**Hand-over after the visit to the bottling plant**

The customer tips caps into a capping machine by hand, on two shifts. They want a stainless centrifugal parts feeder on its own stand, which takes loose caps and passes them on in one row. We expect to build 60 a year.

- **Caps:** plastic, 20 mm across, 12 mm high, about 2 g, one end open. One size only.
- **Output:** 1,000 a minute, single file, all open side up.
- **Stock:** up to 4 kg of caps in the feeder. Their hopper refills it when a contact closes. Its spout is 250 mm wide and ends 1,900 mm above the floor, over the rear half.
- **Exit, on the right:** their track has a lane 24 mm wide and 15 mm high, and a flange drilled for four M5 screws on 56 x 60 mm. It can start 1,000 to 1,100 mm above the floor. Its heading and slope can follow ours.
- **Place:** a bay 1,700 mm wide and 1,850 mm deep, with all guards shut. The floor takes 650 kg.
- **Supply:** 230 V three-phase, 60 Hz, 20 A; air at 6 bar.
- **Hall:** dry, wiped with a cloth, never hosed. No paint or rust on anything the caps touch.
- **Safety:** everything that turns stands within 3 s of a stop, and guards that open by hand stay locked until then. The line gives us a two-channel emergency stop and a "track free" contact.
- **Operators:** they want to watch the sorting, and reach it without tools.
- **Service:** greasing once a month at most, at 4,000 hours a year.

We have a special-machine builder's usual shop: machining, sheet work, welding, assembly and wiring. Outside firms offer castings, forgings, mouldings, formed plastics, printed parts, heat treatment and coatings, and the trade catalogues cover the rest.

## Design

**A thousand places are not enough**

Caps that touch need 20 m/min for 1,000 a minute, but a sorted row has gaps, so I want about four times that. With the caps' centres at a radius of 472 mm, 27 rpm gives 2π x 0.472 x 27 = 80 m/min, or 4,000 places a minute. One in four must then be filled. A bowl half as wide, at the same surface speed, would press the caps twice as hard on their guide and leave half the length to sort them. The bay has room, so the bowl is 921 mm inside, with a flat rim of 91.5 mm.

The stock of 4 kg is 2,000 caps. At 3.8 cm³ each and 60% packing they fill 12.6 litres. A level disc flush with the rim would spill them all round. I tilt the disc by 9 degrees, so that one edge stands 0.5 mm above the rim and the opposite one 141 mm below. The mean depth of 70 mm over 0.645 m² gives 45 litres; the disc's cone takes 24 and leaves about 21. At 4 degrees the same sum leaves 6, which is too little.

In a cylindrical bowl a tilted disc would stand about 7 mm off the wall at its high and low points. I make the wall part of a sphere about the rim's centre and run the disc's axis through that centre, which keeps the gap at 1.5 mm all round.

**One row, then one way up**

A fixed ring of 2 mm stainless strip hangs 3 mm above the rim and spirals inward until the ledge is 21.5 mm wide. A cap side by side with one in the row has its centre 8.5 mm past the edge, so it drops back. Over the ledge a curved wiper hangs 13.5 mm above the rim. A flat cap passes with 1.5 mm to spare; one on edge is pushed until its centre is at least 4.5 mm past the edge.

A jet slanted down at 30 degrees can catch in an open cap but skims a closed top. About 0.3 N for 6.5 ms would give 2 g a speed of 1 m/s, an estimate still to be tested. It therefore removes the caps that lie open side up, and the good row leaves the wrong way up. A half turn of 45 and 60 mm radius inverts it. Its lane is 15 mm high; a cap's diagonal is 23 mm, so none turns over on its own.

Below that, the caps slide 739 mm down a slope of 20 degrees. With friction of 0.3 they gain only 0.6 m/s², so 42 louvres blow air along the deck from a 1.5 kW side-channel blower on the stand. A slope of 30 degrees would do without much air, but would end about 936 mm above the floor, under the track's range. At 20 degrees the deck ends at 1,048 mm. Adding the slope's and the half turn's drops puts the rim at 1,405 mm.

**Two axes from one motor**

Disc and bowl turn the same way, the disc a little faster, so that caps at the wall keep moving past it. Two motors would need their speeds held together; chains fix the ratio. From the bowl's 48 teeth over an idler of 30 and 22 to the disc's 30, it is 48/30 x 22/30 = 1.17.

The bowl runs on two 6016 bearings round a fixed spindle. Their 80 mm bore leaves a 14 mm wall round the 6205 bearings of the disc's shaft inside. That shaft is upright and the disc is not, so a rocking link carries a cross rod with two bronze rollers, which slide in bored tracks under the disc.

The bowl is aluminium A356, about 30 kg. In steel it would be 89 kg and need three times the torque to start. Its inertia is 6.8 kg m²; stopping from 3.95 rad/s in 1.5 s takes 18 N m, and 4 kg of caps dragging with a friction of 0.3 adds about 6 when it starts. A 0.37 kW motor gives 2.05 x 40 x 0.68 x 48/42 = 64 N m at 37.7 rpm through a 40:1 worm reducer. I rate the drive at 60. A friction limiter slips at 70 N m on the reducer's shaft, 80 at the bowl.

**A cross, four posts and eight sides**

A square enclosure would put its posts in far corners. I set four posts on the diagonals, 680 mm from the axis, and fold each panel twice at 45 degrees to make an octagon 1,385 mm across. The arms are folded channels, 254 x 117 x 6 mm. With all 560 kg in the middle of one 1,348 mm span, the stress is 5,494 x 1,348/4 x 86.7/3.80e6 = 42 MPa, a fifth of 304's yield strength of about 210.

A heavy band above the rim stands on M16 studs in the posts' lugs. Rings, arms and jets hang from it, so their height is set at four places. The front lid is clear and lifts 70 degrees on a gas spring; a clear door below gives access under the bowl.

**Sixty a year**

This number suits laser, brake and saw, so most pieces are flat, folded or cut from bar, with slots where something must be set. Stainless 304 serves for frame, panels and the strips that caps rub on. The stand is painted S235, as no cap touches it. Spindle, hub and shafts are turned from C45, with their bearing seats ground.

The bowl is cast in a full mould, which needs no lasting pattern, with stock all over; it is then stress relieved, turned, hard anodised and balanced. The disc is 6 mm ABS, formed hot over one ribbed tool and trimmed on the lathe; an injection mould 907 mm across would never pay. Motor, reducer, limiter, bearings, chains, blower, hinges, guard locks and switchgear are bought.

**Order of assembly**

Stand and blower come first, then the welded frame on its levelling feet. Spindle, gearmotor, idler and chains follow, then the exit chute, which must be in before the bowl's rim overhangs it. Spider, tower and bowl go on; the bowl is trued by its stud nuts, and the tower is shifted until the disc's gap is even. Exit lane, tooling, lid bar, panels, lids and control box close the machine.

**Check against the brief**

- 1,000 a minute: to be tested; 4,000 places pass.
- All open side up: to be tested. The slanted jet is the least certain piece and must be set on sample caps.
- 4 kg of caps: met at rest, 21 litres for 12.6; how the heap spreads at speed is to be tested.
- Hopper: met in width and height. The infeed chute is 316 mm wide inside, for a spout of 250, and tops out at 1,839 mm, 61 under the spout. From front to back it spans 215 mm; whether the spout ends over that hangs on its depth and place, still to come from the customer. A level sensor closes the contact.
- Track: met on the right, with four M5 threads on 56 x 60 mm at a height of 1,048 mm, within 1,000 to 1,100. Below the half turn our lane is 25 mm wide and 17 high. A straight roof would leave caps a step of 2 mm to catch on at the mouth of their lane, so the chute's roof tapers to 24 x 15.
- Bay: met, 1,480 x 1,640 mm in 1,700 x 1,850.
- 650 kg: met by estimate at 560; to be weighed.
- Supply: met, 8 A of the 20, and air at 6 bar.
- No paint or rust on cap surfaces: met; they are stainless, aluminium or plastic. Elsewhere paint, zinc and blackened steel suit a dry hall that is only wiped.
- Standstill in 3 s: to be tested for bowl and disc, where the inverter's ramp is 1.5 s. The blower probably misses it: its enclosed impeller loses power only after 2 s and then coasts. It needs its own inverter, ramping down before the contactors drop; braking and box space have to be worked out.
- Locked guards: met for bowl and disc; not shown for the blower until its own inverter stops it. Springs lock lid and door, and the unlock switch works only 10 s after the contactors drop. A hexagon key can free a lock sooner, but that also stops the machine. Missed at the infeed: the rear lid's window is open round the chute, and still needs a guard against reaching in: a fixed hood up to the spout, sized by ISO 13857. For that we need the spout's depth and exact place from the customer.
- Line signals: met, through one eight-pole socket.
- Watching the sorting: missed from the floor. Both lids are clear, but they lie at 1,775 mm, above most people's eyes, so it takes a step. That must be a fixed platform with a handrail, clear of the lower door's swing; as the bay has only 210 mm left, may it stand in front?
- Reaching it without tools: missed at the rear. The front lid opens by hand, and gives reach once the platform is there, but wiper and slanted jet lie under the rear lid, which is screwed down. It needs a hatch over them, opened by hand and guard-locked like the front lid; the lid's left rib lies in its way, and access to it has to be worked out.
- Monthly greasing: to be tested; I plan on 1,000 hours.

On a gas spring of 300 N the lid would sink shut below about 50 degrees, perhaps on a hand. I take one of 400 N: 20 x 400/300 = 27 N m, against the shut lid's 27.5. The lid then sinks only below about 10 degrees, and with less than 1 N m. With so little between them, it must be tried on the lid, cold and warm.

Some weak spots stay open. The lid lies at 1,775 mm, too high to look in or reach down from the floor, because the exit's fall sets the rim's height; hence the platform. Clearing the covered exit lane takes two screws, and so a tool; they need heads that turn by hand, and room for fingers has to be worked out. The link's lower joint cannot be greased; the wear of its sintered bush and PTFE-lined washers over 4,000 hours a year has to be worked out before release. To change the gearmotor, its output shaft must first be drawn up through the spider.

Still missing from the model that follows:

- holding up its release: hood, platform, blower's inverter;
- due before delivery: hatch, hand screws for the exit lane's cover.

design.py (build123d, millimetres) builds the pieces and their assembly, and ends with product, the parts list, where each made piece names the folder of its shop programs. Its other words: bodies: what moves as one, the first standing still; joins: how the copies of a body hold; joints: a tree, each at 0 in the pose drawn; stops: copies that meet at the end of a range; loops: pins that close a linkage; couples: gears, screws, belts and cables; order: each copy with the way it comes from, and how far; show: about six seconds of the product at work; along: threaded on before the wire is fixed; beside: lies by the product; yearly: how many are made in a year; spec: the ratings, loads, sizes and flows of such a product; drives: what moves each axis; tools: tool points with their payload; unit: two parts of one bought reducer or screw; harnesses: wires and cables with their ends, holds and runs, cut to length. Part 1 of 8:

FILE: design.py
"""Centrifugal parts feeder, size 40, in an octagonal stainless enclosure on a painted stand."""

import math

from build123d import *


# Stand
LEG_AT, LEG, LEG_WALL, TUBE_CORNER, LEG_TOP = 490, 60, 4, 6, 525
RAIL_H, RAIL_WALL, RAIL_TOP = 80, 3, 200
RAIL_VENT = (0, -RAIL_H / 2, 60)
SOLE_L, SOLE_W, SOLE_T, SOLE_OUT, ANCHOR_OUT = 130, 75, 12, 27, 63
PAD, PAD_T, PAD_AT = 120, 12, 478
PAD_TOP = LEG_TOP + PAD_T
BAR_W, BAR_T, BAR_YS = 60, 10, (0, 245)

# Blower and hose
BLOWER_X, BLOWER_Z, BLOWER_FEET, PORT_PITCH, PORT_Y, PORT_Z = 80, 400, 150, 140, -40, 285
TERMINAL_BOX, TERMINAL_BOX_H, TERMINAL_COVER_T, TERMINAL_SCREW_AT, TERMINAL_Z, TERMINAL_X = 90, 50, 4, 38, 28, -16  # on both motors
HOSE_BORE, HOSE_D, HOSE_RIB, HOSE_BEND, HOSE_LOW, HOSE_TOP = 70, 75, 20, 80, 360, 730
G2, G112, PIPE_PITCH, PIPE_THREAD = 59.61, 47.8, 2.309, 20  # threads G2 and G1 1/2
INTAKE_Y, INTAKE_REACH, INTAKE_RISE, INTAKE_PIPE_L, INTAKE_BORE, INTAKE_SOCKET = 10, 54, 58, 200, 53, 72
INTAKE_HOOD_D, INTAKE_H, INTAKE_ELEMENT = 150, 175, (80, 120)
BLEED_Y, BLEED_L, BLEED_BORE, BLEED_BALL, BLEED_STEM, BLEED_NECK, BLEED_LEVER_L, MUFFLER_D, MUFFLER_L = 130, 110, 38, 62, 12, 46, 130, 66, 120

# Frame: four arms and posts on the diagonals
ARM_ANGLES = (45, 135, 225, 315)
POST_W, POST_D, POST_WALL, POST_CORNER, POST_IN, POST_FOOT, POST_TOP = 75, 50, 6, 9, 680, 608, 1756
POST_OUT = POST_IN + POST_D
FOOT_AT, FOOT_D, FOOT_T, FOOT_BOLT_AT, POST_FOOT_T = 660, 100, 12, 37, 10
ARM_W, ARM_T, ARM_BEND, ARM_LOW, ARM_TOP = 254, 6, 9, 723, 840
ARM_END = POST_IN - ARM_T
BRACE, BRACE_WALL, BRACE_CORNER, BRACE_AT, BRACE_Z = 40, 3, 5, 500, 800
GUSSET_AT, GUSSET_L, GUSSET_H = 25, 80, 270
LUG_L, LUG_W, LUG_H, LUG_Z, STUD_AT = 50, 40, 50, 1505, 648
TAB_L, TAB_W, TAB_H, TAB_T, TAB_TIP, TAB_EYE, TAB_Z = 68, 60, 50, 4, 24, 22, 1680
SLEEVE_D, SLEEVE_HOLE, SLEEVE_WALL, SLEEVE_L, SLEEVE_PROUD, SLEEVE_Z = 45, 45.25, 2, 60, 4, 1300
FLOOR_Z, FLOOR_T, FLOOR_EDGE, FLOOR_HOLE, FLOOR_PITCH = 738, 2, 686, 19, 27
FLOOR_SCREW_AT, FLOOR_SCREW_Z = (250, 600), 756

# Panels
FLATS, SHEET, PANEL_LOW, TOP = 692.5, 2, 735, 1765
SIDE_FLANGE, TOP_FLANGE, NOTCH_W, NOTCH_H, SEAM_GAP = 720, 16, 58, 42, 0.4
PANEL_SCREW_AT, PANEL_SCREW_ZS = 709, (770, 1650)
WINDOW_W, WINDOW_H, WINDOW_R, WINDOW_Z = 420, 374, 70, 1024
EXIT_OPENING = [(-190, 965), (-190, 1128), (-130, 1128), (-130, 1155), (-20, 1155), (-20, 965), (-50, 965), (-50, 700), (-155, 700), (-155, 965)]
EARTH_Y, EARTH_Z, TIE_MOUNT_Y, TIE_MOUNT_Z = 105, 763, -208, 1082
COVER_Y, COVER_W, COVER_TOP, COVER_SCREW_PITCH, COVER_SCREW_ZS = -102.5, 165, 960, 135, (780, 935)

# Door
PROFILE, SLOT_MOUTH, SLOT_LIP, SLOT_DEPTH = 25, 6.5, 2.2, 8.2
DOOR_LEFT, DOOR_RIGHT, DOOR_LOW, DOOR_HIGH, DOOR_GAP = -235, 262, 815, 1242, 1
DOOR_Y, DOOR_Z = -FLATS - DOOR_GAP - PROFILE / 2, (DOOR_LOW + DOOR_HIGH) / 2
DOOR_FACE, JAMB_X = DOOR_Y - PROFILE / 2, DOOR_LEFT - 2 - PROFILE / 2
STILE_XS, JAMB_SCREW_ZS = (DOOR_LEFT + PROFILE / 2, DOOR_RIGHT - PROFILE / 2), (850, 1020, 1205)
JAMB_BAR_W, JAMB_BAR_T = 20, 6
PANE_T, PANE_IN, CORNER_T, CORNER_HOLES = 6, 6, 5, ((28, 0), (54, 0), (0, 28), (0, 54))
HINGE_ZS, HINGE_L, HINGE_T, HINGE_PITCH, DOOR_OPEN = (925, 1120), 50, 4, 26, 158
HINGE_X, HINGE_Y = DOOR_LEFT - 1, DOOR_FACE - 4.5
HANDLE_PITCH, CATCH_X, CATCH_Z, CATCH_PITCH, DOOR_SWITCH_X = 120, 186, 1021, 38, 224

# Lids
LID_BAR_L, LID_BAR_W, LID_BAR_T, LEAF_T = 1340, 80, 25, 1.5
LID_BAR_TOP = TOP - LEAF_T
LID_BAR_LOW = LID_BAR_TOP - LID_BAR_T
SPARE_TAP_XS, SPARE_TAP_Z = (-115, 35, 185), LID_BAR_LOW + 7  # in the bar's front edge
LID_T, LID_FLATS, LID_EDGE, LID_OPEN = 10, 720, 48, 70
PIANO_L, PIANO_Y, PIANO_Z, PIANO_LEAF, KNUCKLES = 1230, 43, LID_BAR_TOP + 3, 30, 49
PIANO_XS, FIXED_SCREW_Y, MOVING_SCREW_Y = sorted(s * x for s in (-1, 1) for x in (145, 220, 330, 465, 595)), 25, 62
LID_SCREW_X, LID_SCREW_AT = 230, 682
INFEED_WINDOW = (350, 90, 480)  # wide, from y, to y
LID_RIB_AT, LID_RIB_W, LID_RIB_T, LID_RIB_L, LID_RIB_Y = 265, 60, 6, 560, 360
LID_RIB_HOLES = [*[(20, 135 * k) for k in range(-2, 3)], (-20, 0)]
BLOCK, BLOCK_AT, BLOCK_LOW, BLOCK_TOP = 50, 595, 1547, 1655
STRUT_FOOT_X, STRUT_FOOT_Y, STRUT_FOOT_DROP, STRUT_FOOT_SCREW_YS = 17, -74, 22, (46, 76)
STRUT_LID_X, STRUT_LID_Y, STRUT_LID_DROP, STRUT_LID_SCREW_YS = 45, -285, 28, (-32, -52)
STRUT_T, STRUT_BEND, STRUT_EDGE, STRUT_SCREW_X, BALL_REACH, BALL_THREAD = 5, 6.5, 12, 14, 17, 16
SWITCH_X, SWITCH_Y, SWITCH_TOP, SWITCH_H, SWITCH_SCREWS, SWITCH_ENTRY = 25, -609, 1735, 39, ((-35, -10), (35, -10)), (43, 36, 19)
SWITCH_COVER_T, SWITCH_TERMINALS = 4, (-14, *SWITCH_ENTRY[1:])
RELEASE_AT, RELEASE_D, RELEASE_L = (-16, 26), 5, 14
RELEASE_HOLE = 8  # in lid and door, for the key that works a lock's auxiliary release
KEY_X, KEY_Y, KEY_SCREWS = 41, -661, ((-18, 14), (18, 14))
SWITCH_COVER_SCREWS = [(x, y, SWITCH_H - 2) for x, y in ((-36, 56), (36, 56), (-36, 16), (36, 16), (36, -28), (-36, -54), (-5, -54))]
KEY_ENTRY, BEZEL, KEY_SLOT = (KEY_X - SWITCH_X, KEY_Y - SWITCH_Y), (30, 20, 1), (23, 10, 0)
CHUTE_W, CHUTE_L, CHUTE_WALL, CHUTE_T, CHUTE_SLOPE, CHUTE_Y, CHUTE_Z = 320, 358, 45, 2, 53, 215, 1526
FLAP_XS, FLAP_L, FLAP_R = (-120, 0, 120), 76, 1500
STRAP_Z, STRAP_H, STRAP_T, STRAP_BEND, STRAP_L, STRAP_FOOT, STRAP_FOOT_XS = 1751, 24, 5, 6.5, 335, 52, (20, 40)

# Bowl and disc: the wall is part of a sphere about the rim's centre, and the disc's axis runs through that point
RIM_Z, BOWL_R, RIM_R, RIM_T, BOWL_DEPTH, BOWL_WALL, BOWL_THREAD = 1405, 460.5, 552, 13, 157, 12, 24
BOWL_LOW = RIM_Z - BOWL_DEPTH
TILT, LOW_SIDE, DISC_GAP, DISC_T, DISC_TOP, DISC_FLAT = 9, 45, 1.5, 6, 24, 72
RIBS, RIB_START, RIB_FROM, RIB_TO, RIB_R, RIB_H = 8, 6, 110, 415, 15, 6
DISC_BORE, CAP_BOLT_AT, PLATE_D, PLATE_FLOOR, PLATE_TOP, CAP_D, CAP_SEAT = 30, 26, 134, 30, 38, 106, 92
PRY_ANGLE, PRY_D, PRY_DEPTH, PRY_H = -135, 20, 5, 2.5  # notches for a screwdriver, under the cap and the plate

# Spindle
BASE_D, BASE_BORE, BASE_HIGH, BASE_TOP_T, BASE_SCREW_AT, BASE_THREAD = 230, 190, 1010, 20, 105, 25
CHAIN_WAY_AT, CHAIN_WAY_H, REGISTER, RING_CLEAR = 40, 70, 3, 46  # the disc chain's way out; depth of pilots; bores that clear a 6205's inner ring
BASE_BOLT_ANGLES, BASE_TOP_ANGLES = (0, 90, 180, 270), (225, 285, 345, 45)
SPINDLE_LOW, SPINDLE_TOP, SPINDLE_BOLT_AT, SPINDLE_FOOT_D, SPINDLE_FOOT_T, SPINDLE_BORE = BASE_HIGH + BASE_TOP_T, 1226, 53, 132, 18, 45
BIG, SMALL = (80, 125, 22), (25, 52, 15)  # bearings 6016 and 6205: bore, outside, width
BIG_JOURNAL, BIG_SEAT, BIG_SHOULDER = BIG[0] + 0.02, BIG[1] - 0.02, 92  # m5 and N7, for the ring that turns
RIM_JOURNAL, TOWER_SEAT = BIG[0] - 0.02, BIG[1] + 0.02  # g6 and H7: the ring that stands slides into place
SMALL_JOURNAL, SMALL_SEAT = SMALL[0] + 0.01, SMALL[1] - 0.01  # k5 and K6
FLOAT_SEAT, FLOAT = SMALL[1] + 0.02, 1  # G6: the upper 6205 locates the disc shaft, and the lower one floats so far each way
HUB_D, HUB_LOW, HUB_TOP, HUB_SHOULDER, HUB_FLANGE_D, HUB_FLANGE_T, SPIDER_Z = 160, 1075, 1190, 114, 220, 15, 1155
SPROCKET_SCREW_AT, SPIDER_BOLT_AT, SPIDER_T, SPIDER_ARMS, BOWL_STUD_AT = 71.5, 97, 12, 8, 452
SHAFT_D, SHAFT_LOW, SHAFT_TOP, SUPPORT_D, SUPPORT_T, SUPPORT_SCREW_AT = 25, 950, 1256, 260, 16, 33
TOWER_FOOT_Z, TOWER_FOOT_T, TOWER_BOLT_AT, TOWER_D, TOWER_SCREW_AT, TOWER_SCREW_X = SPINDLE_TOP + SUPPORT_T, 12, 115, 160, 71, -22.3
TOWER_Z = TOWER_FOOT_Z + TOWER_FOOT_T
TOWER_TOP, TOWER_BEARING_LOW, FLANGE_LOW, SLEEVE_BORE, FLANGE_SCREW_AT = -8, -100, 8, 66, 39.5  # along the disc's axis, from the rim's centre
CLEVIS_D, CLEVIS_PIN_Z, LINK_PIN_Z, CROSS_ROD_Z, CROSS_ROD_L = 40, 1243, 1275, 1390, 55
CLEVIS_PIN, LINK_PIN, CROSS_ROD, PIN_GRIP, LINK_D, LINK_EYE, LINK_BUSH, EYE_ROOM = 8, 10, 12, 0.02, 24, 12, 14, 14
# The eye's flats bear on two dry-running washers, and so carry the torque; its short, loose bush would only cock at twice their play
LINK_BUSH_L, LINK_BUSH_PLAY, LINK_END_PLAY, BUSH_GRIP, THRUST_WASHER = 6, 0.15, 0.25, 0.04, (10.2, 24, 1.5)
CLEVIS_GAP = LINK_EYE + 2 * THRUST_WASHER[2] + LINK_END_PLAY
TRACK_AT, TRACK_D, TRACK_LOW, TRACK_TOP, ROD_SLOT, ROLLER_W, KEY_W, KEY_L = 21, 20, -32, 2, 14, 10, 8, 28
TRACK_NIPPLE_AT, TRACK_NIPPLE_NECK, NIPPLE_HOLE = 25, 12, 12  # a nipple over each track stands up through the disc, under its cap

# Drive by number 50 chains
PITCH, ROLLER, TOOTH_W, ADDENDUM = 15.875, 10.16, 8, 4
TOOTH_CHAMFER_W, TOOTH_CHAMFER_H = 2, 8  # ANSI B29.1 side chamfer, which leads the chain's plates onto the bowl sprocket's teeth
BOWL_TEETH, REDUCER_TEETH, IDLER_TEETH, DISC_TEETH = 48, 42, (30, 22), 30
UPPER_LINKS, LOWER_LINKS, UPPER_CHAIN_Z, LOWER_CHAIN_Z = 101, 63, HUB_LOW - TOOTH_W / 2, 985
REDUCER_AT, IDLER_AT, WORM_AT, WORM_Z, WORM_RATIO = 280.9, 293, 50, 940, 40
MOUNT, MOUNT_T, MOUNT_BOLTS, MOUNT_SLOT_AT = 200, 12, [(x, y) for x in (-80, 80) for y in (-55, 55)], 287
MOUNT_TOP = ARM_TOP + MOUNT_T
WORM_FACE, WORM_SHAFT, WORM_SPIGOT, WORM_CIRCLE = 43.5, 46, 70, 85  # worm box 050
MOTOR_FACE, MOTOR_PILOT, MOTOR_CIRCLE, MOTOR_SHAFT = 95, 114.3, 149.2, 15.875  # NEMA 56C
LIMITER_Z, OUTPUT_TOP, IDLER_LOW, IDLER_HIGH, IDLER_HUB_D, BUSH_FLANGE, NIPPLE_Z = 1040, 1100, 965, 1087, 50, 3.5, 1015

# A case round the upper chain and a hood round the lower one, with room to tension them
CASE_LOW, CASE_TOP, CASE_FLOOR_T, CASE_T, CASE_LEDGE = SPINDLE_LOW + REGISTER, 1106, 2, 1.5, 3
CASE_SPINDLE_R, CASE_REDUCER_R, HOOD_R, HOOD_START, HOOD_AT, TAKE_UP = 145, 135, 107, 44, 343, 14
CASE_SCREW_AT, CLIP, CLIP_HOLE_AT, CLIP_FROM_END, CLIP_FROM_SPLIT, HOOD_TAB_AT, HOOD_TAB_L, HOOD_SEAM_ZS = 88, 20, 12, 40, 30, 88, 36, (-60, 60)
HOOD_SLOT_AT, HOOD_SLOT_L, HOOD_SLOT_W, HOOD_COVER_LAP, HOOD_COVER_PITCH = 267, 156, 20, 6, 120

# Tooling
BAND_IN, BAND_T, BAND_LOW, BAND_TOP = 590, 10, 1527, 1592
BAND_OUT = BAND_IN + BAND_T
BRACKET_H, BRACKET_LEG, BLOCK_SCREW_ZS = 20, 20, (1562, 1582)
RING_LOW, RING_TOP, RING_T = RIM_Z + 3, 1505, 2
LOAD_R, LEDGE_R, EXIT_R = 524, 482, 520  # inner faces of the backup ring
WIPER_ANGLE, WIPER_SWEEP, WIPER_TIP, WIPER_T, WIPER_H, WIPER_SCREW_ANGLES = 140.5, 25, 1, 20, 20, (-8, 0)
WIPER_LOW, WIPER_SEAT, WIPER_SINK, WIPER_PLAY = RIM_Z + 13.5, 5, 8, 6  # a cap that lies flat passes 1.5 under it; slots in the ring set that
LAP_SCREW_AT, LAP_SCREW_ZS, LAP_PLAY = 35, (1445, 1480), 10
ROD_Z, HAT_DEPTH, HAT_LOW, HAT_H = 1488, 26, 1455, 50
DROP_W, DROP_D, DROP_LOW, DROP_TOP, CLAMP_LOW, CLAMP_ZS, CLAMP_THREAD = 25, 20, 1472, 1610, 1509, (1520, 1599), 16
ARM_POST_D, ARM_POST_W, ARM_POST_TOP, ARM_POST_HEAD, TOOL_ARM_T, ARM_SCREW_PITCH = 50, 30, 1620, 30, 20, 30
JET_ANGLE, JET_ARM_TIP, JET_ARM_W, JET_Z, RING_JET_Z, EXIT_JET_Z = -126, 349, 30, 1455, 1430, 1438
REAR_JET_ANGLE, REAR_JET_Z, SPARE_HOLE_ANGLE = 115, 1440, 123
STATIONS = ((-62, LOAD_R), (-94, LOAD_R), (JET_ANGLE, LOAD_R), (-162, LOAD_R), (150, LEDGE_R), (121, LEDGE_R), (85, LEDGE_R), (26, EXIT_R), (-4, EXIT_R))  # where a rod holds the ring
LOAD_STATIONS, OUTER_BARS, SPARE_BAR = 4, (-94, -162), -147.5  # the other drop bars hang inside the band
SENSOR_ANGLE, SENSOR_ARM_TIP, SENSOR_AT, SENSOR_Z, SENSOR_LEAN, SENSOR_PLATE_T = -11, 215, 259, 1591, 31, 5
HOLD_ANGLE, HOLD_ARM_TIP, HOLD_ARM_W, HOLD_AT, HOLD_BLOCK_LOW = -35, 526, 45, 542, 1455
HANGER, HANGER_LOW, RAMP_X, RAMP_Z, RAMP_SLOPE, RAMP_YS, SKIRT_YS = 25, 1608, -380, 1600, 50, (-135, 300), (-115, 15, 145, 275)
HANGER_SCREW_ZS, GUARD_R, GUARD_T, STRIP_T, GUARD_SCREW_ANGLES, GUARD_SCREW_Z = (1620, 1638), 478, 1.5, 3, (153, 164, 175, 185), 1629
GUARD_START, STRIP_END, STRIP_TOP, SHIELD_R, SHIELD_START, SHIELD_ANGLES, SHIELD_STAY_ANGLE, SHIELD_Z = 150, 194, 1690, 448, -18, (5, 18), -12, 1482

# Exit, with x along the chute and y toward the bowl's axis. Its lane suits caps of 20 x 12, which can neither pass, climb nor turn over in it
EXIT_TURN, EXIT_OUT, EXIT_SLOPE, EXIT_TOP, NOSE_X, LANE_W, LANE_H = 42, 570, 20, 1438, -200, 24, 15
DEAD_TOP, DEAD_T, DEAD_GAP, DEAD_START, DEAD_LEDGE = RIM_Z - 1, 3, 1.5, 150, 8
INNER_SWEEP, INNER_FLARE, INNER_FOOT_X = 25, (120, 17), -120  # the flare's radius and degrees
LANE_COVER_SWEEP, LANE_SPACER, LANE_SPACER_WALL, LANE_SPACER_SWEEP, LANE_SPACER_X = 11.5, 10, 1.5, 10, -180
TURN_X, TURN_R, TURN_W, TURN_FOOT, CHEEK_H = -300, 60, 32, 40, 20
EXIT_MID, TURN_Z = EXIT_OUT - LANE_W / 2, DEAD_TOP + LANE_H - TURN_R
EXIT_START, EXIT_L, EXIT_W, EXIT_WALL, DECK_T, DECK_SCREW_AT = -24, 735, 80, 30, 1.5, 26
TURN_SCREW_XS, ROOF_SCREW_XS, ROOF_W, ROOF_SLOTS, ROOF_SLOT_W = (14, 30), (70, 280, 490, 700), 68, 4, 8
LOUVRE_AT, LOUVRE_PITCH, LOUVRES, LOUVRE_L, LOUVRE_W, LOUVRE_H = 56, 16, 42, 16, 8, 4
AIR_HOLE = 54
TRACK_FLANGE_T, TRACK_SCREWS = 4, [(y, z) for y in (-28, 28) for z in (-42, 18)]
RISER_X, RISER_LOW, RISER_WALL, RISER_SCREW_AT, RISER_FLANGE_D, RISER_FLANGE_T, RISER_COLLAR_W = -305, 690, 1.5, 50, 130, 4, 20
EXIT_LEG_AT, EXIT_LEG_W, EXIT_LEG_T, EXIT_LEG_PITCH, EXIT_LEG_DROP, EXIT_LEG_BOLT_Y = 410, 54, 4, 28, 14, -486
EXIT_SUPPORT_T, EXIT_SUPPORT_ZS, EXIT_TAB_T, EXIT_TAB_END, EXIT_BOLT_AT = 4, (1536, 1568), 6, 615, 598
EXIT_PLAY = 10  # support, leg and riser all give so much, up and across, so that the whole track is set to the rim as one
POCKET_W, POCKET_H, POCKET_D, POCKET_Y, POCKET_Z, POCKET_FLANGE, POCKET_STUD_AT = 260, 204, 62, -128, 1060, 22, (142, 70)
CHUTE_WINDOW = [(-248, 1039), (-208, 993), (-159, 993), (-117, 1078), (-203, 1091), (-248, 1078)]  # y, z; the chute's end passes it as the panel goes on
BAFFLE_GAP, BAFFLE_LAP, BAFFLE_CLEAR = 5, 15, 4  # behind that window, over its edges, and round the roof

# Control box and air gear, on the post at 45 degrees: x points outward
BOX_W, BOX_H, BOX_D, BOX_T, BOX_Y, BOX_Z = 450, 470, 130, 1.5, 155, 1487
BOX_LIP, LID_FOLD, BOX_COVER_SCREW_ZS = 12, 20, (1330, 1644)
BOX_CLAMP_L, BOX_CLAMP_W, BOX_CLAMP_T, BOX_SCREW_AT = 64, 18, 4, 20
BOX_CLAMP_ZS = [BOX_Z + s * ((BOX_H - BOX_CLAMP_W) / 2 - 2 * BOX_T - 0.5) for s in (-1, 1)]
BOX_SCREWS, FRAME_EARTH = [(s * BOX_SCREW_AT, z) for z in BOX_CLAMP_ZS for s in (-1, 1)], (0, BOX_CLAMP_ZS[0])
COVER_PLAY, COVER_SWING, BOX_HINGE_L, BOX_HINGE_T, BOX_HINGE_PITCH = 0.2, 3, 60, 2, 46  # the cover's room at its screws and at its hinges
BOX_PIN_OFF, BOX_PIN_OUT, BOX_LEAF_OUT, COVER_SCREW_OUT, BOX_OPEN, COVER_SCREW_TURNS = 4, 116, 93, 118, 105, 12
STANDOFF_L, GEAR_T, GEAR_STUDS = 10, 2, [(BOX_Y + y, z) for y in (-198, 198) for z in (1345, 1695)]
DIN_ZS, DIN_Y, DIN_L, DIN_SCREW_PITCH, INVERTER_Y, INVERTER_Z = (1585, 1395), 117, 330, 310, 328, 1590
BUTTON_Y, BUTTON_ZS, ISOLATOR_Z, GLAND_YS = 280, (1295, 1345, 1400), 1470, (88, 130)
GLAND_OUT, HOPPER_SOCKET_Y, HOPPER_SOCKET_OUT, LINE_SOCKET_Y, KNOB_Y = 35, 106, 80, 172, 200
OPERATOR_PLACES = {"Stop button": (BUTTON_Y, BUTTON_ZS[0]), "Start button": (BUTTON_Y, BUTTON_ZS[1]), "Emergency stop": (BUTTON_Y, BUTTON_ZS[2]),
                   "Unlock switch": (KNOB_Y, BUTTON_ZS[0]), "Speed knob": (KNOB_Y, BUTTON_ZS[1]), "Isolator knob": (BUTTON_Y, ISOLATOR_Z)}
LOOM_ZS, LOOM_OUT, BOX_EARTH, COVER_EARTH = (1680, 1480), 32, (330, 1436), (335, 1276)
LOOM_D, LOOM_CLIP_REACH, LOOM_STUD, LOOM_STANDOFF, LOOM_STANDOFF_L = 17, 18, (303, 1352), (332, 1400), 20
BOX_TIE, COVER_TIES, KNOB_TIE = (285, 1272), ((316, 1424), (316, 1370)), (245, 1320)
RING_LUG_T = 1
DUCT_Y, DUCT_L, DUCT_W, DUCT_H, DUCT_T, DUCT_PITCH, DUCT_SLOT = 125, 310, 30, 40, 1.5, 12.5, 4.5
GASKET_W, GASKET_T, GASKET_GAP = 10, 3, 2
AIR_PLATE_Z, AIR_PLATE_T, AIR_PLATE_SCREWS, MANIFOLD_Y = 1190, 4, (-40, 40), 200
MANIFOLD_L, MANIFOLD_H, MANIFOLD_D, NEEDLE_XS, NEEDLE_HOLE, JET_VALVE_L = 110, 30, 20, (12, -12, 36, -36), 10, 60
FILTER_Y, FILTER_W, FILTER_AXIS, FILTER_SCREW_AT, BULKHEAD_Y, BULKHEAD_L = -165, 42, 28, (27, 25), -75, 20  # outside the panel, where a hand sets and drains it
INLET_Z, INLET_LEVER_X, AIR_VALVE_L = 1054, 36, 114
G14, G14_PITCH = 13.16, 1.337  # thread G1/4

# Cables
CORD_D, CABLE_D, CONTROL_D, DOOR_CABLE_D, SIGNAL_D, TUBE_D, FEED_TUBE_D = 13, 9.5, 7, 6, 5.2, 6, 8
GROMMET_HOLES = {"Motor": (8, -9, CABLE_D), "Lid switch": (-9, 7, CONTROL_D), "Level sensor": (3, 14, SIGNAL_D), "Door switch": (-10, -9, DOOR_CABLE_D),
                 "Valves": (14, 4, SIGNAL_D)}  # across, up, size
GROMMET_GRIP = 0.6
CONDUIT_BORE, CONDUIT_D, FITTING_L = 20, 27, 38
P_CLIP_W, P_CLIP_T, CONDUIT_CLIP_REACH = 15, 1, 28
PLUG_AT, PLUG_HEADING, PLUG_L = (70, -34, 23), 68, 70

X, Y, Z = Vector(1, 0, 0), Vector(0, 1, 0), Vector(0, 0, 1)
LOW = (Align.CENTER, Align.CENTER, Align.MIN)
COARSE = {4: 0.7, 5: 0.8, 6: 1, 8: 1.25, 10: 1.5, 12: 1.75, 16: 2, 20: 2.5}
CLEAR = {4: 4.5, 5: 5.5, 6: 6.6, 8: 9, 10: 11, 12: 13.5, 16: 17.5, 20: 22}
CLINCH_HOLE, STANDOFF_D = 5.4, 7.1  # for an M4 self-clinching nut and an M5 standoff
WIDE_M6 = 8  # clearance where a sheet meets the welded frame


def sin(a):
    return math.sin(math.radians(a))


def cos(a):
    return math.cos(math.radians(a))


def tan(a):
    return math.tan(math.radians(a))


def sag(r, half):
    """How far a flat face of that half width stands off the inside of a ring."""
    return r - math.sqrt(r * r - half * half)


def polar(r, a, z=0):
    return Vector(r * cos(a), r * sin(a), z)


def circle_of(r, count, z=0, start=0):
    return [polar(r, start + 360 * k / count, z) for k in range(count)]


def turn(a):
    return Rot(0, 0, a)


def on(at, way=Z):
    """A place at a point, with its z along way."""
    return Location(Plane(origin=Vector(at), z_dir=Vector(way)))


def rounded(points):
    """Start, middle and end of the arc at each corner (x, y) or (x, y, radius)."""
    corners = []
    for before, here, after in zip(points[-1:] + points[:-1], points, points[1:] + points[:1]):
        p, r = Vector(*here[:2]), here[2] if len(here) > 2 else 0
        a, b = (Vector(*before[:2]) - p).normalized(), (Vector(*after[:2]) - p).normalized()
        half = a.get_angle(b) / 2
        corners.append((p + a * (r / tan(half)), p + (a + b).normalized() * (r / sin(half) - r), p + b * (r / tan(half))) if r else (p, p, p))
    return corners


def outline(points):
    """A face from corners (x, y) or (x, y, radius)."""
    corners, edges = rounded(points), []
    for (start, middle, end), following in zip(corners, corners[1:] + corners[:1]):
        if start != end:
            edges.append(Edge.make_three_point_arc(start, middle, end))
        if (following[0] - end).length > 1e-6:
            edges.append(Edge.make_line(end, following[0]))
    face = Face(Wire(edges))
    return face if face.normal_at().Z > 0 else -face


def folded(points, t, r):
    """The section of a sheet of thickness t whose middle runs through points, with bends of inside radius r."""
    ways = [(Vector(*b) - Vector(*a)).normalized() for a, b in zip(points, points[1:])]
    left, right = [], []
    for p, a, b in zip(points, ways[:1] + ways, ways + ways[-1:]):
        out, bend = Z.cross(a + b) * (t / 2 / (1 + a.dot(b))), a.cross(b).Z
        radii = (0, 0) if abs(bend) < 1e-9 else (r, r + t) if bend > 0 else (r + t, r)
        left.append((p[0] + out.X, p[1] + out.Y, radii[0]))
        right.append((p[0] - out.X, p[1] - out.Y, radii[1]))
    return outline(left + right[::-1])


def channel(width, depth, t, r):
    """The section of a channel: the outside of its web lies on the x axis, its legs point to +y."""
    return folded([(-(width - t) / 2, depth), (-(width - t) / 2, t / 2), ((width - t) / 2, t / 2), ((width - t) / 2, depth)], t, r)


def clockwise(start, heading, steps):
    """The places along a clockwise course of (radius, degrees) arcs and straight lengths: start, middle and end of each, with x outward."""
    here, course = Pos(start) * turn(heading + 90), []
    for step in steps:
        moves = [Pos(-step[0], 0) * turn(-step[1] * f) * Pos(step[0], 0) if isinstance(step, tuple) else Pos(0, -step * f) for f in (0, 0.5, 1)]
        course.append([here * move for move in moves])
        here = course[-1][2]
    return course


def rolled(course, t):
    """The section of a rolled strip whose inner face follows the course."""
    sides = [[[(place * Pos(out, 0)).position for place in step] for step in course] for out in (0, t)]
    edges = [Edge.make_line(a, c) if (a + c - b * 2).length < 1e-6 else Edge.make_three_point_arc(a, b, c) for side in sides for a, b, c in side]
    face = Face(Wire([*edges, Edge.make_line(sides[0][0][0], sides[1][0][0]), Edge.make_line(sides[0][-1][2], sides[1][-1][2])]))
    return face if face.normal_at().Z > 0 else -face


def block(xs, ys, zs, mode=Mode.ADD):
    """Adds or cuts a box between limits."""
    with Locations((sum(xs) / 2, sum(ys) / 2, sum(zs) / 2)):
        Box(abs(xs[1] - xs[0]), abs(ys[1] - ys[0]), abs(zs[1] - zs[0]), mode=mode)


def boss(points, d, way, length, mode=Mode.ADD):
    """Adds rounds that start at points and run along way."""
    with Locations(*[on(p, way) for p in points]):
        Cylinder(d / 2, length, align=LOW, mode=mode)


def drill(points, d, way, depth):
    boss(points, d, way, depth, Mode.SUBTRACT)


def tap(points, d, way, depth):
    """Blind threads, with the core drilled three pitches deeper."""
    drill(points, d, way, depth)
    drill(points, d - COARSE[d], way, depth + 3 * COARSE[d])


def countersink(points, d, way, depth):
    """Holes for ISO 10642 screws."""
    drill(points, CLEAR[d], way, depth)
    with Locations(*[on(p, way) for p in points]):
        Cone(1.12 * d, d / 2, 0.62 * d, align=LOW, mode=Mode.SUBTRACT)


def lathe(points, place=Location(), mode=Mode.ADD):
    """Revolves corners (r, z) or (r, z, radius) about z."""
    revolve(place * Plane.XZ.location * outline(points), Axis.Z.located(place), mode=mode)


def barrel(d, low, high, edge=1):
    """The corners of a round length with both ends chamfered; of a bore, if edge is negative."""
    return [(d / 2 - edge, low), (d / 2, low + abs(edge)), (d / 2, high - abs(edge)), (d / 2 - edge, high)]


def relief(d, shoulder, way, depth=0.3):
    """The undercut of a seat that runs up (way 1) or down from its shoulder; in a bore, depth is negative."""
    return (d / 2, d / 2 - depth, *sorted((shoulder, shoulder + 2 * way)))


def turned(outside, bore=None, grooves=()):
    """Revolves an outside and a bore, both listed upward, and cuts grooves (radius, floor, from, to)."""
    lathe([*outside, *(bore or [(0, outside[0][1]), (0, outside[-1][1])])[::-1]])
    for r, floor, low, high in grooves:
        lathe([(r, low), (floor, low), (floor, high), (r, high)], mode=Mode.SUBTRACT)


def prism(face, plane, start, end, mode=Mode.ADD):
    """Extrudes a face, drawn on a plane, between two distances from it."""
    extrude(plane.offset(start) * face, end - start, dir=plane.z_dir, mode=mode)


def hexagon(flats):
    return outline([tuple(p)[:2] for p in circle_of(flats / 2 / cos(30), 6)])


def rectangle(w, h, r=0, at=(0, 0)):
    return outline([(at[0] + x * w / 2, at[1] + y * h / 2, r) for x, y in ((-1, -1), (1, -1), (1, 1), (-1, 1))])


def keyseat(z):
    """Cuts the seat of an 8 x 7 key on the +x side of a 25 shaft (keyed shaft 25)."""
    prism(rectangle(KEY_W, KEY_L, KEY_W / 2, (0, z)), Plane.YZ, SHAFT_D / 2 - 4, SHAFT_D, Mode.SUBTRACT)


def keyed_bore(low, high):
    """Cuts a 25 bore with its keyway on the +x side (keyed hub 25)."""
    drill([(0, 0, low)], SHAFT_D, Z, high - low)
    block((0, SHAFT_D / 2 + 3.3), (-KEY_W / 2, KEY_W / 2), (low, high), Mode.SUBTRACT)


def box_tube(w, h, wall, r, length):
    """A length of rectangular tube along z, from 0."""
    prism(rectangle(w, h, r), Plane.XY, 0, length)
    prism(rectangle(w - 2 * wall, h - 2 * wall, r - wall), Plane.XY, 0, length, Mode.SUBTRACT)


# Standard parts

HEX_FLATS = {4: 7, 5: 8, 6: 10, 8: 13, 10: 16, 12: 18, 16: 24, 20: 30}
NUT_H = {4: 3.2, 5: 4.7, 6: 5.2, 8: 6.8, 10: 8.4, 12: 10.8, 16: 14.8, 20: 18}
NYLON_NUT_H = {4: 5, 5: 6.2, 6: 7, 8: 9.2}
HEX_HEAD = {6: 4, 8: 5.3, 10: 6.4, 12: 7.5}
CAP_HEAD = {4: (7, 3), 5: (8.5, 4), 6: (10, 5), 8: (13, 6), 9.525: (14.3, 7.94), 10: (16, 8), 12: (18, 10)}  # across, key
BUTTON_HEAD = {4: (7.6, 2.2, 2.5), 5: (9.5, 2.75, 3), 6: (10.5, 3.3, 4), 8: (14, 4.4, 5)}  # across, high, key
LOCK_WASHER = {4: (4.3, 8, 0.5), 5: (5.3, 10, 0.6), 6: (6.4, 11, 0.7)}  # DIN 6797, toothed
SPRING_WASHER = (8.4, 18, 2)  # DIN 6796 for M8, pressed flat
WASHER = {6: (6.4, 12, 1.6), 10: (10.5, 20, 2), 12: (13, 24, 2.5)}


def make_cap_screw(d, length):
    with BuildPart() as screw:
        boss([(0, 0, 0)], d, -Z, length)
        boss([(0, 0, 0)], CAP_HEAD[d][0], Z, d)
        prism(hexagon(CAP_HEAD[d][1]), Plane.XY, 0.45 * d, d, Mode.SUBTRACT)
    return screw.part


def make_standard(name):
    """The screw, rod, pin, nut or washer that STANDARD lists under this name."""
    kind, size = STANDARD[name].split()
    d, length = (*map(int, size.lstrip("M").split("x")), 0)[:2]
    if kind == "ISO4762":
        return make_cap_screw(d, length)
    with BuildPart() as part:
        if kind in ("ISO4017", "ISO7380", "ISO10642", "ISO4026", "ROD"):
            boss([(0, 0, 0)], d, -Z, length)
        if kind == "ISO4017":
            prism(hexagon(HEX_FLATS[d]), Plane.XY, 0, HEX_HEAD[d])
        elif kind == "ISO7380":
            across, high, key = BUTTON_HEAD[d]
            lathe([(0, 0), (across / 2, 0), (across / 2, 0.15 * high), (0.43 * across, 0.5 * high), (0.2 * across, high), (0, high)])
            prism(hexagon(key), Plane.XY, 0.4 * high, high, Mode.SUBTRACT)
        elif kind == "ISO10642":
            lathe([(0, 0), (1.12 * d, 0), (d / 2, -0.62 * d), (0, -0.62 * d)])
            prism(hexagon(0.62 * d), Plane.XY, -0.44 * d, 0, Mode.SUBTRACT)
        elif kind == "ISO4026":
            prism(hexagon(d / 2), Plane.XY, -0.6 * d, 0, Mode.SUBTRACT)
        elif kind == "ISO2338":
            boss([(0, 0, 0)], d, Z, length)
            chamfer(part.edges().filter_by(GeomType.CIRCLE), d / 10)
        elif kind == "ISO4032":
            prism(hexagon(HEX_FLATS[d]), Plane.XY, 0, NUT_H[d])
            drill([(0, 0, 0)], d, Z, NUT_H[d])
        elif kind in ("ISO7040", "ISO10511"):
            prism(hexagon(HEX_FLATS[d]), Plane.XY, 0, NUT_H[d])
            lathe([(0, 0), (0.47 * HEX_FLATS[d], 0), (0.47 * HEX_FLATS[d], NYLON_NUT_H[d], 0.15 * d), (0, NYLON_NUT_H[d])])
            drill([(0, 0, 0)], d, Z, NYLON_NUT_H[d])
        elif kind == "DIN1587":
            prism(hexagon(HEX_FLATS[d]), Plane.XY, 0, 0.8 * d)
            lathe([(0, 0), (0.475 * HEX_FLATS[d], 0), (0.475 * HEX_FLATS[d], 2 * d, 0.45 * HEX_FLATS[d]), (0, 2 * d)])
            drill([(0, 0, 0)], d, Z, 1.2 * d)
        elif kind == "CLINCH":
            lathe([(d / 2, -0.9), (CLINCH_HOLE / 2, -0.9), (CLINCH_HOLE / 2, 0), (3.95, 0), (3.95, 2), (d / 2, 2)])
        elif kind == "STUD":
            boss([(0, 0, 0)], d, Z, length)
        elif kind == "STANDOFF":
            lathe([(d / 2, 0), (STANDOFF_D / 2, 0), (STANDOFF_D / 2, length), (d / 2, length)])
        elif kind == "ISO7089":
            boss([(0, 0, 0)], WASHER[d][1], Z, WASHER[d][2])
            drill([(0, 0, 0)], WASHER[d][0], Z, WASHER[d][2])
    return part.part


def make_ring(bore, outside, width):
    with BuildPart() as ring:
        boss([(0, 0, 0)], outside, Z, width)
        drill([(0, 0, 0)], bore, Z, width)
    return ring.part


def make_toothed_washer(d):
    bore, outside, t = LOCK_WASHER[d]
    with BuildPart() as washer:
        add(make_ring(bore, outside, t))
        with PolarLocations(outside / 2, 8):
            Box((outside - bore) / 2, outside / 8, t, align=LOW, mode=Mode.SUBTRACT)
    return washer.part


def make_bearing_inner(size):
    return make_ring(size[0], size[0] + 0.32 * (size[1] - size[0]), size[2])


def make_bearing_outer(size):
    return make_ring(size[0] + 0.32 * (size[1] - size[0]) + 0.6, size[1], size[2])


def make_key():
    """DIN 6885 key 8 x 7 x 28, as it lies in a 25 shaft."""
    with BuildPart() as key:
        prism(rectangle(KEY_W, KEY_L, KEY_W / 2), Plane.YZ, SHAFT_D / 2 - 4, SHAFT_D / 2 + 3)
    return key.part


# Frames in which the modules are drawn

ARMS = [turn(a) for a in ARM_ANGLES]
QUARTERS = [turn(90 * k) for k in range(4)]
TILTED = Pos(0, 0, RIM_Z) * turn(LOW_SIDE) * Rot(0, TILT, 0)
REDUCER, IDLER = ARMS[0] * Pos(REDUCER_AT, 0), ARMS[1] * Pos(IDLER_AT, 0)
EXIT = turn(EXIT_TURN)
HOOD_TABS = [(ARMS[1] * Pos(HOOD_TAB_AT, s * (HOOD_R + CLIP_HOLE_AT))).position for s in (1, -1)]
HALF_TURN = Pos(TURN_X, -EXIT_MID, TURN_Z)
SLOPE = HALF_TURN * Rot(0, EXIT_SLOPE, 0) * Pos(0, 0, -TURN_R - SHEET)  # the exit chute's deck, in EXIT
DECK = EXIT * SLOPE
EXIT_LEG_X = (SLOPE * Pos(EXIT_LEG_AT, 0, -EXIT_LEG_DROP)).position.X
EXIT_LEG_BOLTS = [(EXIT_LEG_X + s * EXIT_LEG_PITCH / 2, EXIT_LEG_BOLT_Y) for s in (-1, 1)]
RISER = EXIT * Pos(RISER_X, -EXIT_MID)
RISER_SCREWS = [RISER.position + p for p in circle_of(RISER_SCREW_AT, 3, 0, 30)]
INFEED = Pos(0, CHUTE_Y, CHUTE_Z) * Rot(CHUTE_SLOPE, 0, 0)
RAMP = Pos(RAMP_X, 0, RAMP_Z) * Rot(0, RAMP_SLOPE, 0)


def front(x, z, y=DOOR_FACE):
    """A place on the door's face: x to the right, y up, z toward the viewer."""
    return Pos(x, y, z) * Rot(90, 0, 0)


def inside(frame, point):
    """A point of the product, in a frame's coordinates."""
    return (frame.inverse() * Pos(point)).position


# Stand


def make_stand_leg():
    with BuildPart() as leg:
        box_tube(LEG, LEG, LEG_WALL, TUBE_CORNER, LEG_TOP - SOLE_T)
    return leg.part


def make_stand_rail():
    with BuildPart() as rail:
        box_tube(LEG, RAIL_H, RAIL_WALL, TUBE_CORNER, 2 * LEG_AT - LEG)
        drill([RAIL_VENT], 5, Y, RAIL_WALL)
    return rail.part


def make_sole_plate():
    with BuildPart() as sole:
        prism(rectangle(SOLE_L, SOLE_W, 3, (SOLE_OUT, 0)), Plane.XY, 0, SOLE_T)
        drill([(ANCHOR_OUT, 0, 0), (0, 0, 0)], 14, Z, SOLE_T)  # anchor hole, and the leg's drain
    return sole.part


PAD_HOLES = [polar(FOOT_AT, 45) - Vector(PAD_AT, PAD_AT) + polar(s * FOOT_BOLT_AT, 135) for s in (-1, 1)]


def make_stand_pad():
    with BuildPart() as pad:
        prism(rectangle(PAD, PAD, 3), Plane.XY, 0, PAD_T)
        drill(PAD_HOLES, 8, Z, PAD_T)
    return pad.part


def make_blower_bar():
    with BuildPart() as bar:
        prism(rectangle(2 * LEG_AT - LEG, BAR_W), Plane.XY, -BAR_T, 0)
        drill([(BLOWER_X + s * BLOWER_FEET, 0, 0) for s in (-1, 1)], 10, -Z, BAR_T)
    return bar.part


TERMINAL_ENTRY = Vector(TERMINAL_BOX / 2, 0, TERMINAL_Z)
TERMINAL_SCREWS = [Vector(x * TERMINAL_SCREW_AT, y * TERMINAL_SCREW_AT, TERMINAL_BOX_H) for x in (-1, 1) for y in (-1, 1)]


def terminal_box(place):
    """Adds a motor's terminal box, with its mouth toward z and its gland toward x. Inside are the screws' bosses and the terminal board"""
    floor, room = Plane(place), TERMINAL_BOX - 6
    prism(rectangle(TERMINAL_BOX, TERMINAL_BOX, 7), floor, 0, TERMINAL_BOX_H)
    prism(rectangle(TERMINAL_BOX + 1, TERMINAL_BOX + 1, 7), floor, TERMINAL_BOX_H, TERMINAL_BOX_H + TERMINAL_COVER_T, Mode.SUBTRACT)
    prism(rectangle(room, room, 4), floor, 3, TERMINAL_BOX_H, Mode.SUBTRACT)
    prism(rectangle(9, 30, 0, (TERMINAL_BOX / 2 - 4.5, 0)), floor, 0, TERMINAL_Z + 15)
    prism(rectangle(18, 50, 2, (TERMINAL_X - 9, 0)), floor, 0, TERMINAL_Z + 6)
    boss(map(floor.from_local_coords, TERMINAL_SCREWS), 12, -floor.z_dir, TERMINAL_BOX_H)
    drill(map(floor.from_local_coords, TERMINAL_SCREWS), 4, -floor.z_dir, 12)
    drill([floor.from_local_coords(TERMINAL_ENTRY)], 20, -floor.x_dir, 9)


def make_terminal_cover():
    with BuildPart() as cover:
        prism(rectangle(TERMINAL_BOX, TERMINAL_BOX, 7), Plane.XY, TERMINAL_BOX_H, TERMINAL_BOX_H + TERMINAL_COVER_T)
        fillet(cover.edges().group_by(Axis.Z)[-1], 2)
        drill(TERMINAL_SCREWS, CLEAR[4], Z, TERMINAL_COVER_T)
    return cover.part


def fan_grille(place):
    """Cuts the ring slots in the end of a motor's cowl, which lies at z = 0."""
    for r in range(22, 66, 12):
        lathe([(r, 0), (r + 6, 0), (r + 6, 3), (r, 3)], place, Mode.SUBTRACT)


BLOWER_BOX, SILENCER_W = Pos(-105, 24, 197) * Rot(90, 0, 0) * turn(180), 120
BLOWER_INLET, BLOWER_BLEED = (Vector(s * (PORT_PITCH + SILENCER_W) / 2, y, PORT_Z - RAIL_TOP) for s, y in ((1, INTAKE_Y), (-1, BLEED_Y)))
SILENCER_SCREWS = [(s * PORT_PITCH / 2 + x, PORT_Y, PORT_Z - RAIL_TOP + z) for s in (-1, 1) for x in (-52, 52) for z in (-36, 54)]
CASING_SCREWS = [(p.X, 228, BLOWER_Z - RAIL_TOP + p.Y) for p in (polar(199, a) for a in range(-18, 199, 54))]


def make_blower():
    """Side-channel blower: base, two silencers, finned motor and the ring casing behind them. Each silencer has a threaded port in its side."""
    height, ports = BLOWER_Z - RAIL_TOP, [(s * PORT_PITCH / 2, PORT_Y, PORT_Z - RAIL_TOP) for s in (-1, 1)]
    with BuildPart() as blower:
        prism(rectangle(2 * BLOWER_FEET + 40, BAR_YS[1] + 50, 12, (0, BAR_YS[1] / 2)), Plane.XY, 0, 6)
        for x, _, z in ports:
            prism(rectangle(SILENCER_W, 140, 22, (x, z - 9)), Plane.XZ, -200, -PORT_Y - 10)
            prism(rectangle(128, 140, 14, (x, z - 4)), Plane.XZ, -PORT_Y - 10, -PORT_Y)
        axis = Pos(0, 0, height) * Rot(-90, 0, 0)
        lathe([(0, 190), (150, 190), (190, 200, 25), (190, 280, 25), (150, 290), (70, 290), (60, 275), (0, 275)], axis)
        lathe([(0, 238), (194, 238), (194, 248), (0, 248)], axis)
        raised = axis * Pos(0, -35)
        lathe([(0, -25), (88, -25, 18), (88, 45), (76, 45), (76, 192), (0, 192)], raised)
        for a in range(-30, 211, 20):
            with Locations(raised * turn(-a) * Pos(80, 0, 118)):
                Box(16, 3, 146)
        fan_grille(raised * Pos(0, 0, -25))
        terminal_box(BLOWER_BOX)
        boss(CASING_SCREWS, 24, Y, 30)
        drill(SILENCER_SCREWS + CASING_SCREWS, 8, Y, 24)
        boss(ports[:1], HOSE_BORE + 22, -Y, 9)
        boss(ports[:1], HOSE_BORE, -Y, 50)
        drill([Vector(ports[0]) - Y * 50], HOSE_BORE - 8, Y, 280 - PORT_Y)
        for port, d, way in ((BLOWER_INLET, G2, -X), (BLOWER_BLEED, G112, X)):
            drill([port], d, way, SILENCER_W / 2)
        drill([Vector(ports[1]) + Y * 15], HOSE_BORE - 8, Y, 215 - PORT_Y)
        lathe([(110, 212, 25), (170, 212, 25), (170, 272, 25), (110, 272, 25)], axis, Mode.SUBTRACT)  # the side channel
        drill([(s * BLOWER_FEET, y, 0) for s in (-1, 1) for y in BAR_YS], 12, Z, 6)
    return blower.part


def make_intake_elbow():
    """Pipe elbow G2: its male end points to -x, its socket up."""
    with BuildLine() as path:
        FilletPolyline((0, 0, 0), (INTAKE_REACH, 0, 0), (INTAKE_REACH, 0, INTAKE_RISE), radius=INTAKE_SOCKET / 2)
    with BuildPart() as elbow:
        sweep(Plane.YZ * Face(Wire.make_circle(G2 / 2 + 2)), path.wire())
        boss([(0, 0, 0)], G2, -X, PIPE_THREAD)
        boss([(INTAKE_REACH, 0, INTAKE_RISE)], INTAKE_SOCKET, -Z, PIPE_THREAD + 4)
        sweep(Plane.YZ * Face(Wire.make_circle(INTAKE_BORE / 2)), path.wire(), mode=Mode.SUBTRACT)
        drill([(0, 0, 0)], INTAKE_BORE, -X, PIPE_THREAD)
        drill([(INTAKE_REACH, 0, INTAKE_RISE)], G2, -Z, PIPE_THREAD + 1)
    return elbow.part

def make_intake_filter():
    """Its hood sheds what falls through the floor; the air comes up under the skirt, and through the paper element."""
    bore, outside = (d / 2 for d in INTAKE_ELEMENT)
    hood, base, neck = INTAKE_HOOD_D / 2, PIPE_THREAD + 5, INTAKE_SOCKET / 2
    with BuildPart() as unit:
        lathe([(G2 / 2, 0), (neck, 0), (neck, base), (outside, base), (outside, INTAKE_H - 2), (hood - 1.5, INTAKE_H - 2, 8), (hood - 1.5, base + 5),
               (hood, base + 5), (hood, INTAKE_H, 10), (0, INTAKE_H), (0, INTAKE_H - 2), (bore, INTAKE_H - 2), (bore, base + 2), (G2 / 2, base + 2)])
        with Locations((0, 0, base + 8)), PolarLocations((bore + outside) / 2, 24):
            Box(outside - bore + 2, 4, INTAKE_H - base - 18, align=LOW, mode=Mode.SUBTRACT)  # the paper's pores, as slits
        boss([(0, 0, INTAKE_H)], 14, Z, 8)
        prism(outline([(-6, INTAKE_H), (6, INTAKE_H), (22, INTAKE_H + 16, 3), (0, INTAKE_H + 7), (-22, INTAKE_H + 16, 3)]), Plane.XZ, -1.5, 1.5)
    return unit.part


def make_bleed_valve():
    """Ball valve G1 1/2, along x about its ball. It sets the deck's air by spilling what is too much."""
    half = BLEED_L / 2
    with BuildPart() as valve:
        boss([(-half, 0, 0)], G112, -X, PIPE_THREAD)
        prism(hexagon(55), Plane.YZ, -half, half)
        lathe([(0, -34), *barrel(BLEED_BALL + 8, -34, 34, 7), (0, 34)], Plane.YZ.location)
        boss([(0, 0, 0)], 2 * BLEED_STEM, Z, BLEED_NECK)
        prism(rectangle(42, 42, 3, (5, 5)), Plane.XY, BLEED_NECK - 4, BLEED_NECK)
        block((-15, -10), (15, 22), (BLEED_NECK, BLEED_NECK + 4))
        block((15, 22), (-15, -10), (BLEED_NECK, BLEED_NECK + 4))
        Sphere(BLEED_BALL / 2 + 0.05, mode=Mode.SUBTRACT)
        drill([(0, 0, 0)], BLEED_STEM + 0.1, Z, BLEED_NECK)
        drill([(half, 0, 0)], BLEED_BORE, -X, BLEED_L + PIPE_THREAD)
        drill([(half, 0, 0)], G112, -X, PIPE_THREAD + 2)
    return valve.part


def make_bleed_lever():
    """Ball, stem and lever, standing shut."""
    with BuildPart() as lever:
        Sphere(BLEED_BALL / 2)
        boss([(0, 0, 0)], BLEED_STEM, Z, BLEED_NECK + 4)
        drill([(0, -BLEED_BALL / 2, 0)], BLEED_BORE, Y, BLEED_BALL)
        prism(outline([(-10, -10, 10), (10, -10, 10), (10, BLEED_LEVER_L, 6), (-10, BLEED_LEVER_L, 6)]), Plane.XY, BLEED_NECK + 0.05, BLEED_NECK + 4)
        prism(hexagon(HEX_FLATS[10]), Plane.XY, BLEED_NECK + 4, BLEED_NECK + 10)
    return lever.part


def make_bleed_muffler():
    """Its thread points to -z."""
    r, bore = MUFFLER_D / 2, BLEED_BORE / 2
    with BuildPart() as muffler:
        lathe([(bore, -PIPE_THREAD), (G112 / 2, -PIPE_THREAD), (G112 / 2, 0), (r, 0, 2), (r, MUFFLER_L, 4), (0, MUFFLER_L), (0, MUFFLER_L - 5), (bore, MUFFLER_L - 5)])
        with Locations((0, 0, 15)), PolarLocations((bore + r) / 2, 16):
            Box(r - bore + 2, 3, MUFFLER_L - 30, align=LOW, mode=Mode.SUBTRACT)  # the porous wall, as slits
    return muffler.part


def hose_path():
    x, riser = BLOWER_X - PORT_PITCH / 2, RISER.position
    return FilletPolyline((x, PORT_Y - 10, PORT_Z), (x, PORT_Y - 75, PORT_Z), (riser.X, riser.Y, HOSE_LOW), (riser.X, riser.Y, HOSE_TOP),
                          radius=HOSE_BEND).wire()


def make_hose():
    path = hose_path()
    start = Plane(path @ 0, z_dir=path % 0)
    ribs = [Plane(path @ (s / path.length), z_dir=path % (s / path.length)) for s in range(50, int(path.length) - 30, HOSE_RIB)]
    with BuildPart() as hose:
        sweep(start * Face(Wire.make_circle(HOSE_D / 2)), path)
        with Locations(*ribs):
            Cylinder(HOSE_D / 2 + 2, 6)  # the wire helix, as rings
        sweep(start * Face(Wire.make_circle(HOSE_BORE / 2)), path, mode=Mode.SUBTRACT)
    return hose.part


def make_hose_clamp(d=HOSE_D, width=12):
    with BuildPart() as clamp:
        boss([(0, 0, 0)], d + 1.6, Z, width)
        boss([(d / 2 + 5, -12, width / 2)], 10, Y, 24)
        drill([(0, 0, 0)], d, Z, width)
    return clamp.part


def make_mains_plug():
    with BuildPart() as plug:
        lathe([(0, 0), (23, 0, 3), (23, 55, 6), (17, PLUG_L), (0, PLUG_L)])
        drill([(0, 0, PLUG_L)], 20, -Z, 10)
        for p in circle_of(12, 4):
            block((p.X - 4, p.X + 4), (p.Y - 1, p.Y + 1), (-18, 0))
    return plug.part


def clip_eye(d, reach):
    return Vector(reach, 0, d / 2 + P_CLIP_T)


def make_p_clip(d, reach, screw):
    """Its screw stands at the origin, and its eye lies along y."""
    eye = clip_eye(d, reach) - Y * P_CLIP_W / 2
    with BuildPart() as clip:
        prism(rectangle(reach + 7, P_CLIP_W, 3, ((reach - 7) / 2, 0)), Plane.XY, 0, 2 * P_CLIP_T)
        boss([eye], d + 2 * P_CLIP_T, Y, P_CLIP_W)
        drill([eye], d, Y, P_CLIP_W)
        drill([(0, 0, 0)], CLEAR[screw], Z, 2 * P_CLIP_T)
    return clip.part


def make_conduit_fitting():
    """M20, with its thread pointing to -z; its nut grips the conduit, and its seal the cord."""
    with BuildPart() as fitting:
        lathe([(CORD_D / 2, -9), (10, -9), (10, 0), (15, 0), (15, 14), (17, 14), (17, FITTING_L, 3), (CONDUIT_D / 2, FITTING_L),
               (CONDUIT_D / 2, 14), (CORD_D / 2, 14)])
        for low, high in ((0, 7), (14, 28)):
            prism(hexagon(35).make_holes([Wire.make_circle(14)]), Plane.XY, low, high)
    return fitting.part


# Frame


def arm_holes(side):
    """Slots for a drive's mounting plate, and the threads for the floor guards."""
    for x, y in MOUNT_BOLTS:
        prism(rectangle(50, CLEAR[10], CLEAR[10] / 2, (side * (MOUNT_SLOT_AT + x), y)), Plane.XY, ARM_TOP - ARM_T, ARM_TOP, Mode.SUBTRACT)
    drill([(side * x, -ARM_W / 2, FLOOR_SCREW_Z) for x in FLOOR_SCREW_AT], 6, Y, ARM_W)


ARM_PLANE = Plane((0, 0, ARM_TOP), (0, -1, 0), (1, 0, 0))
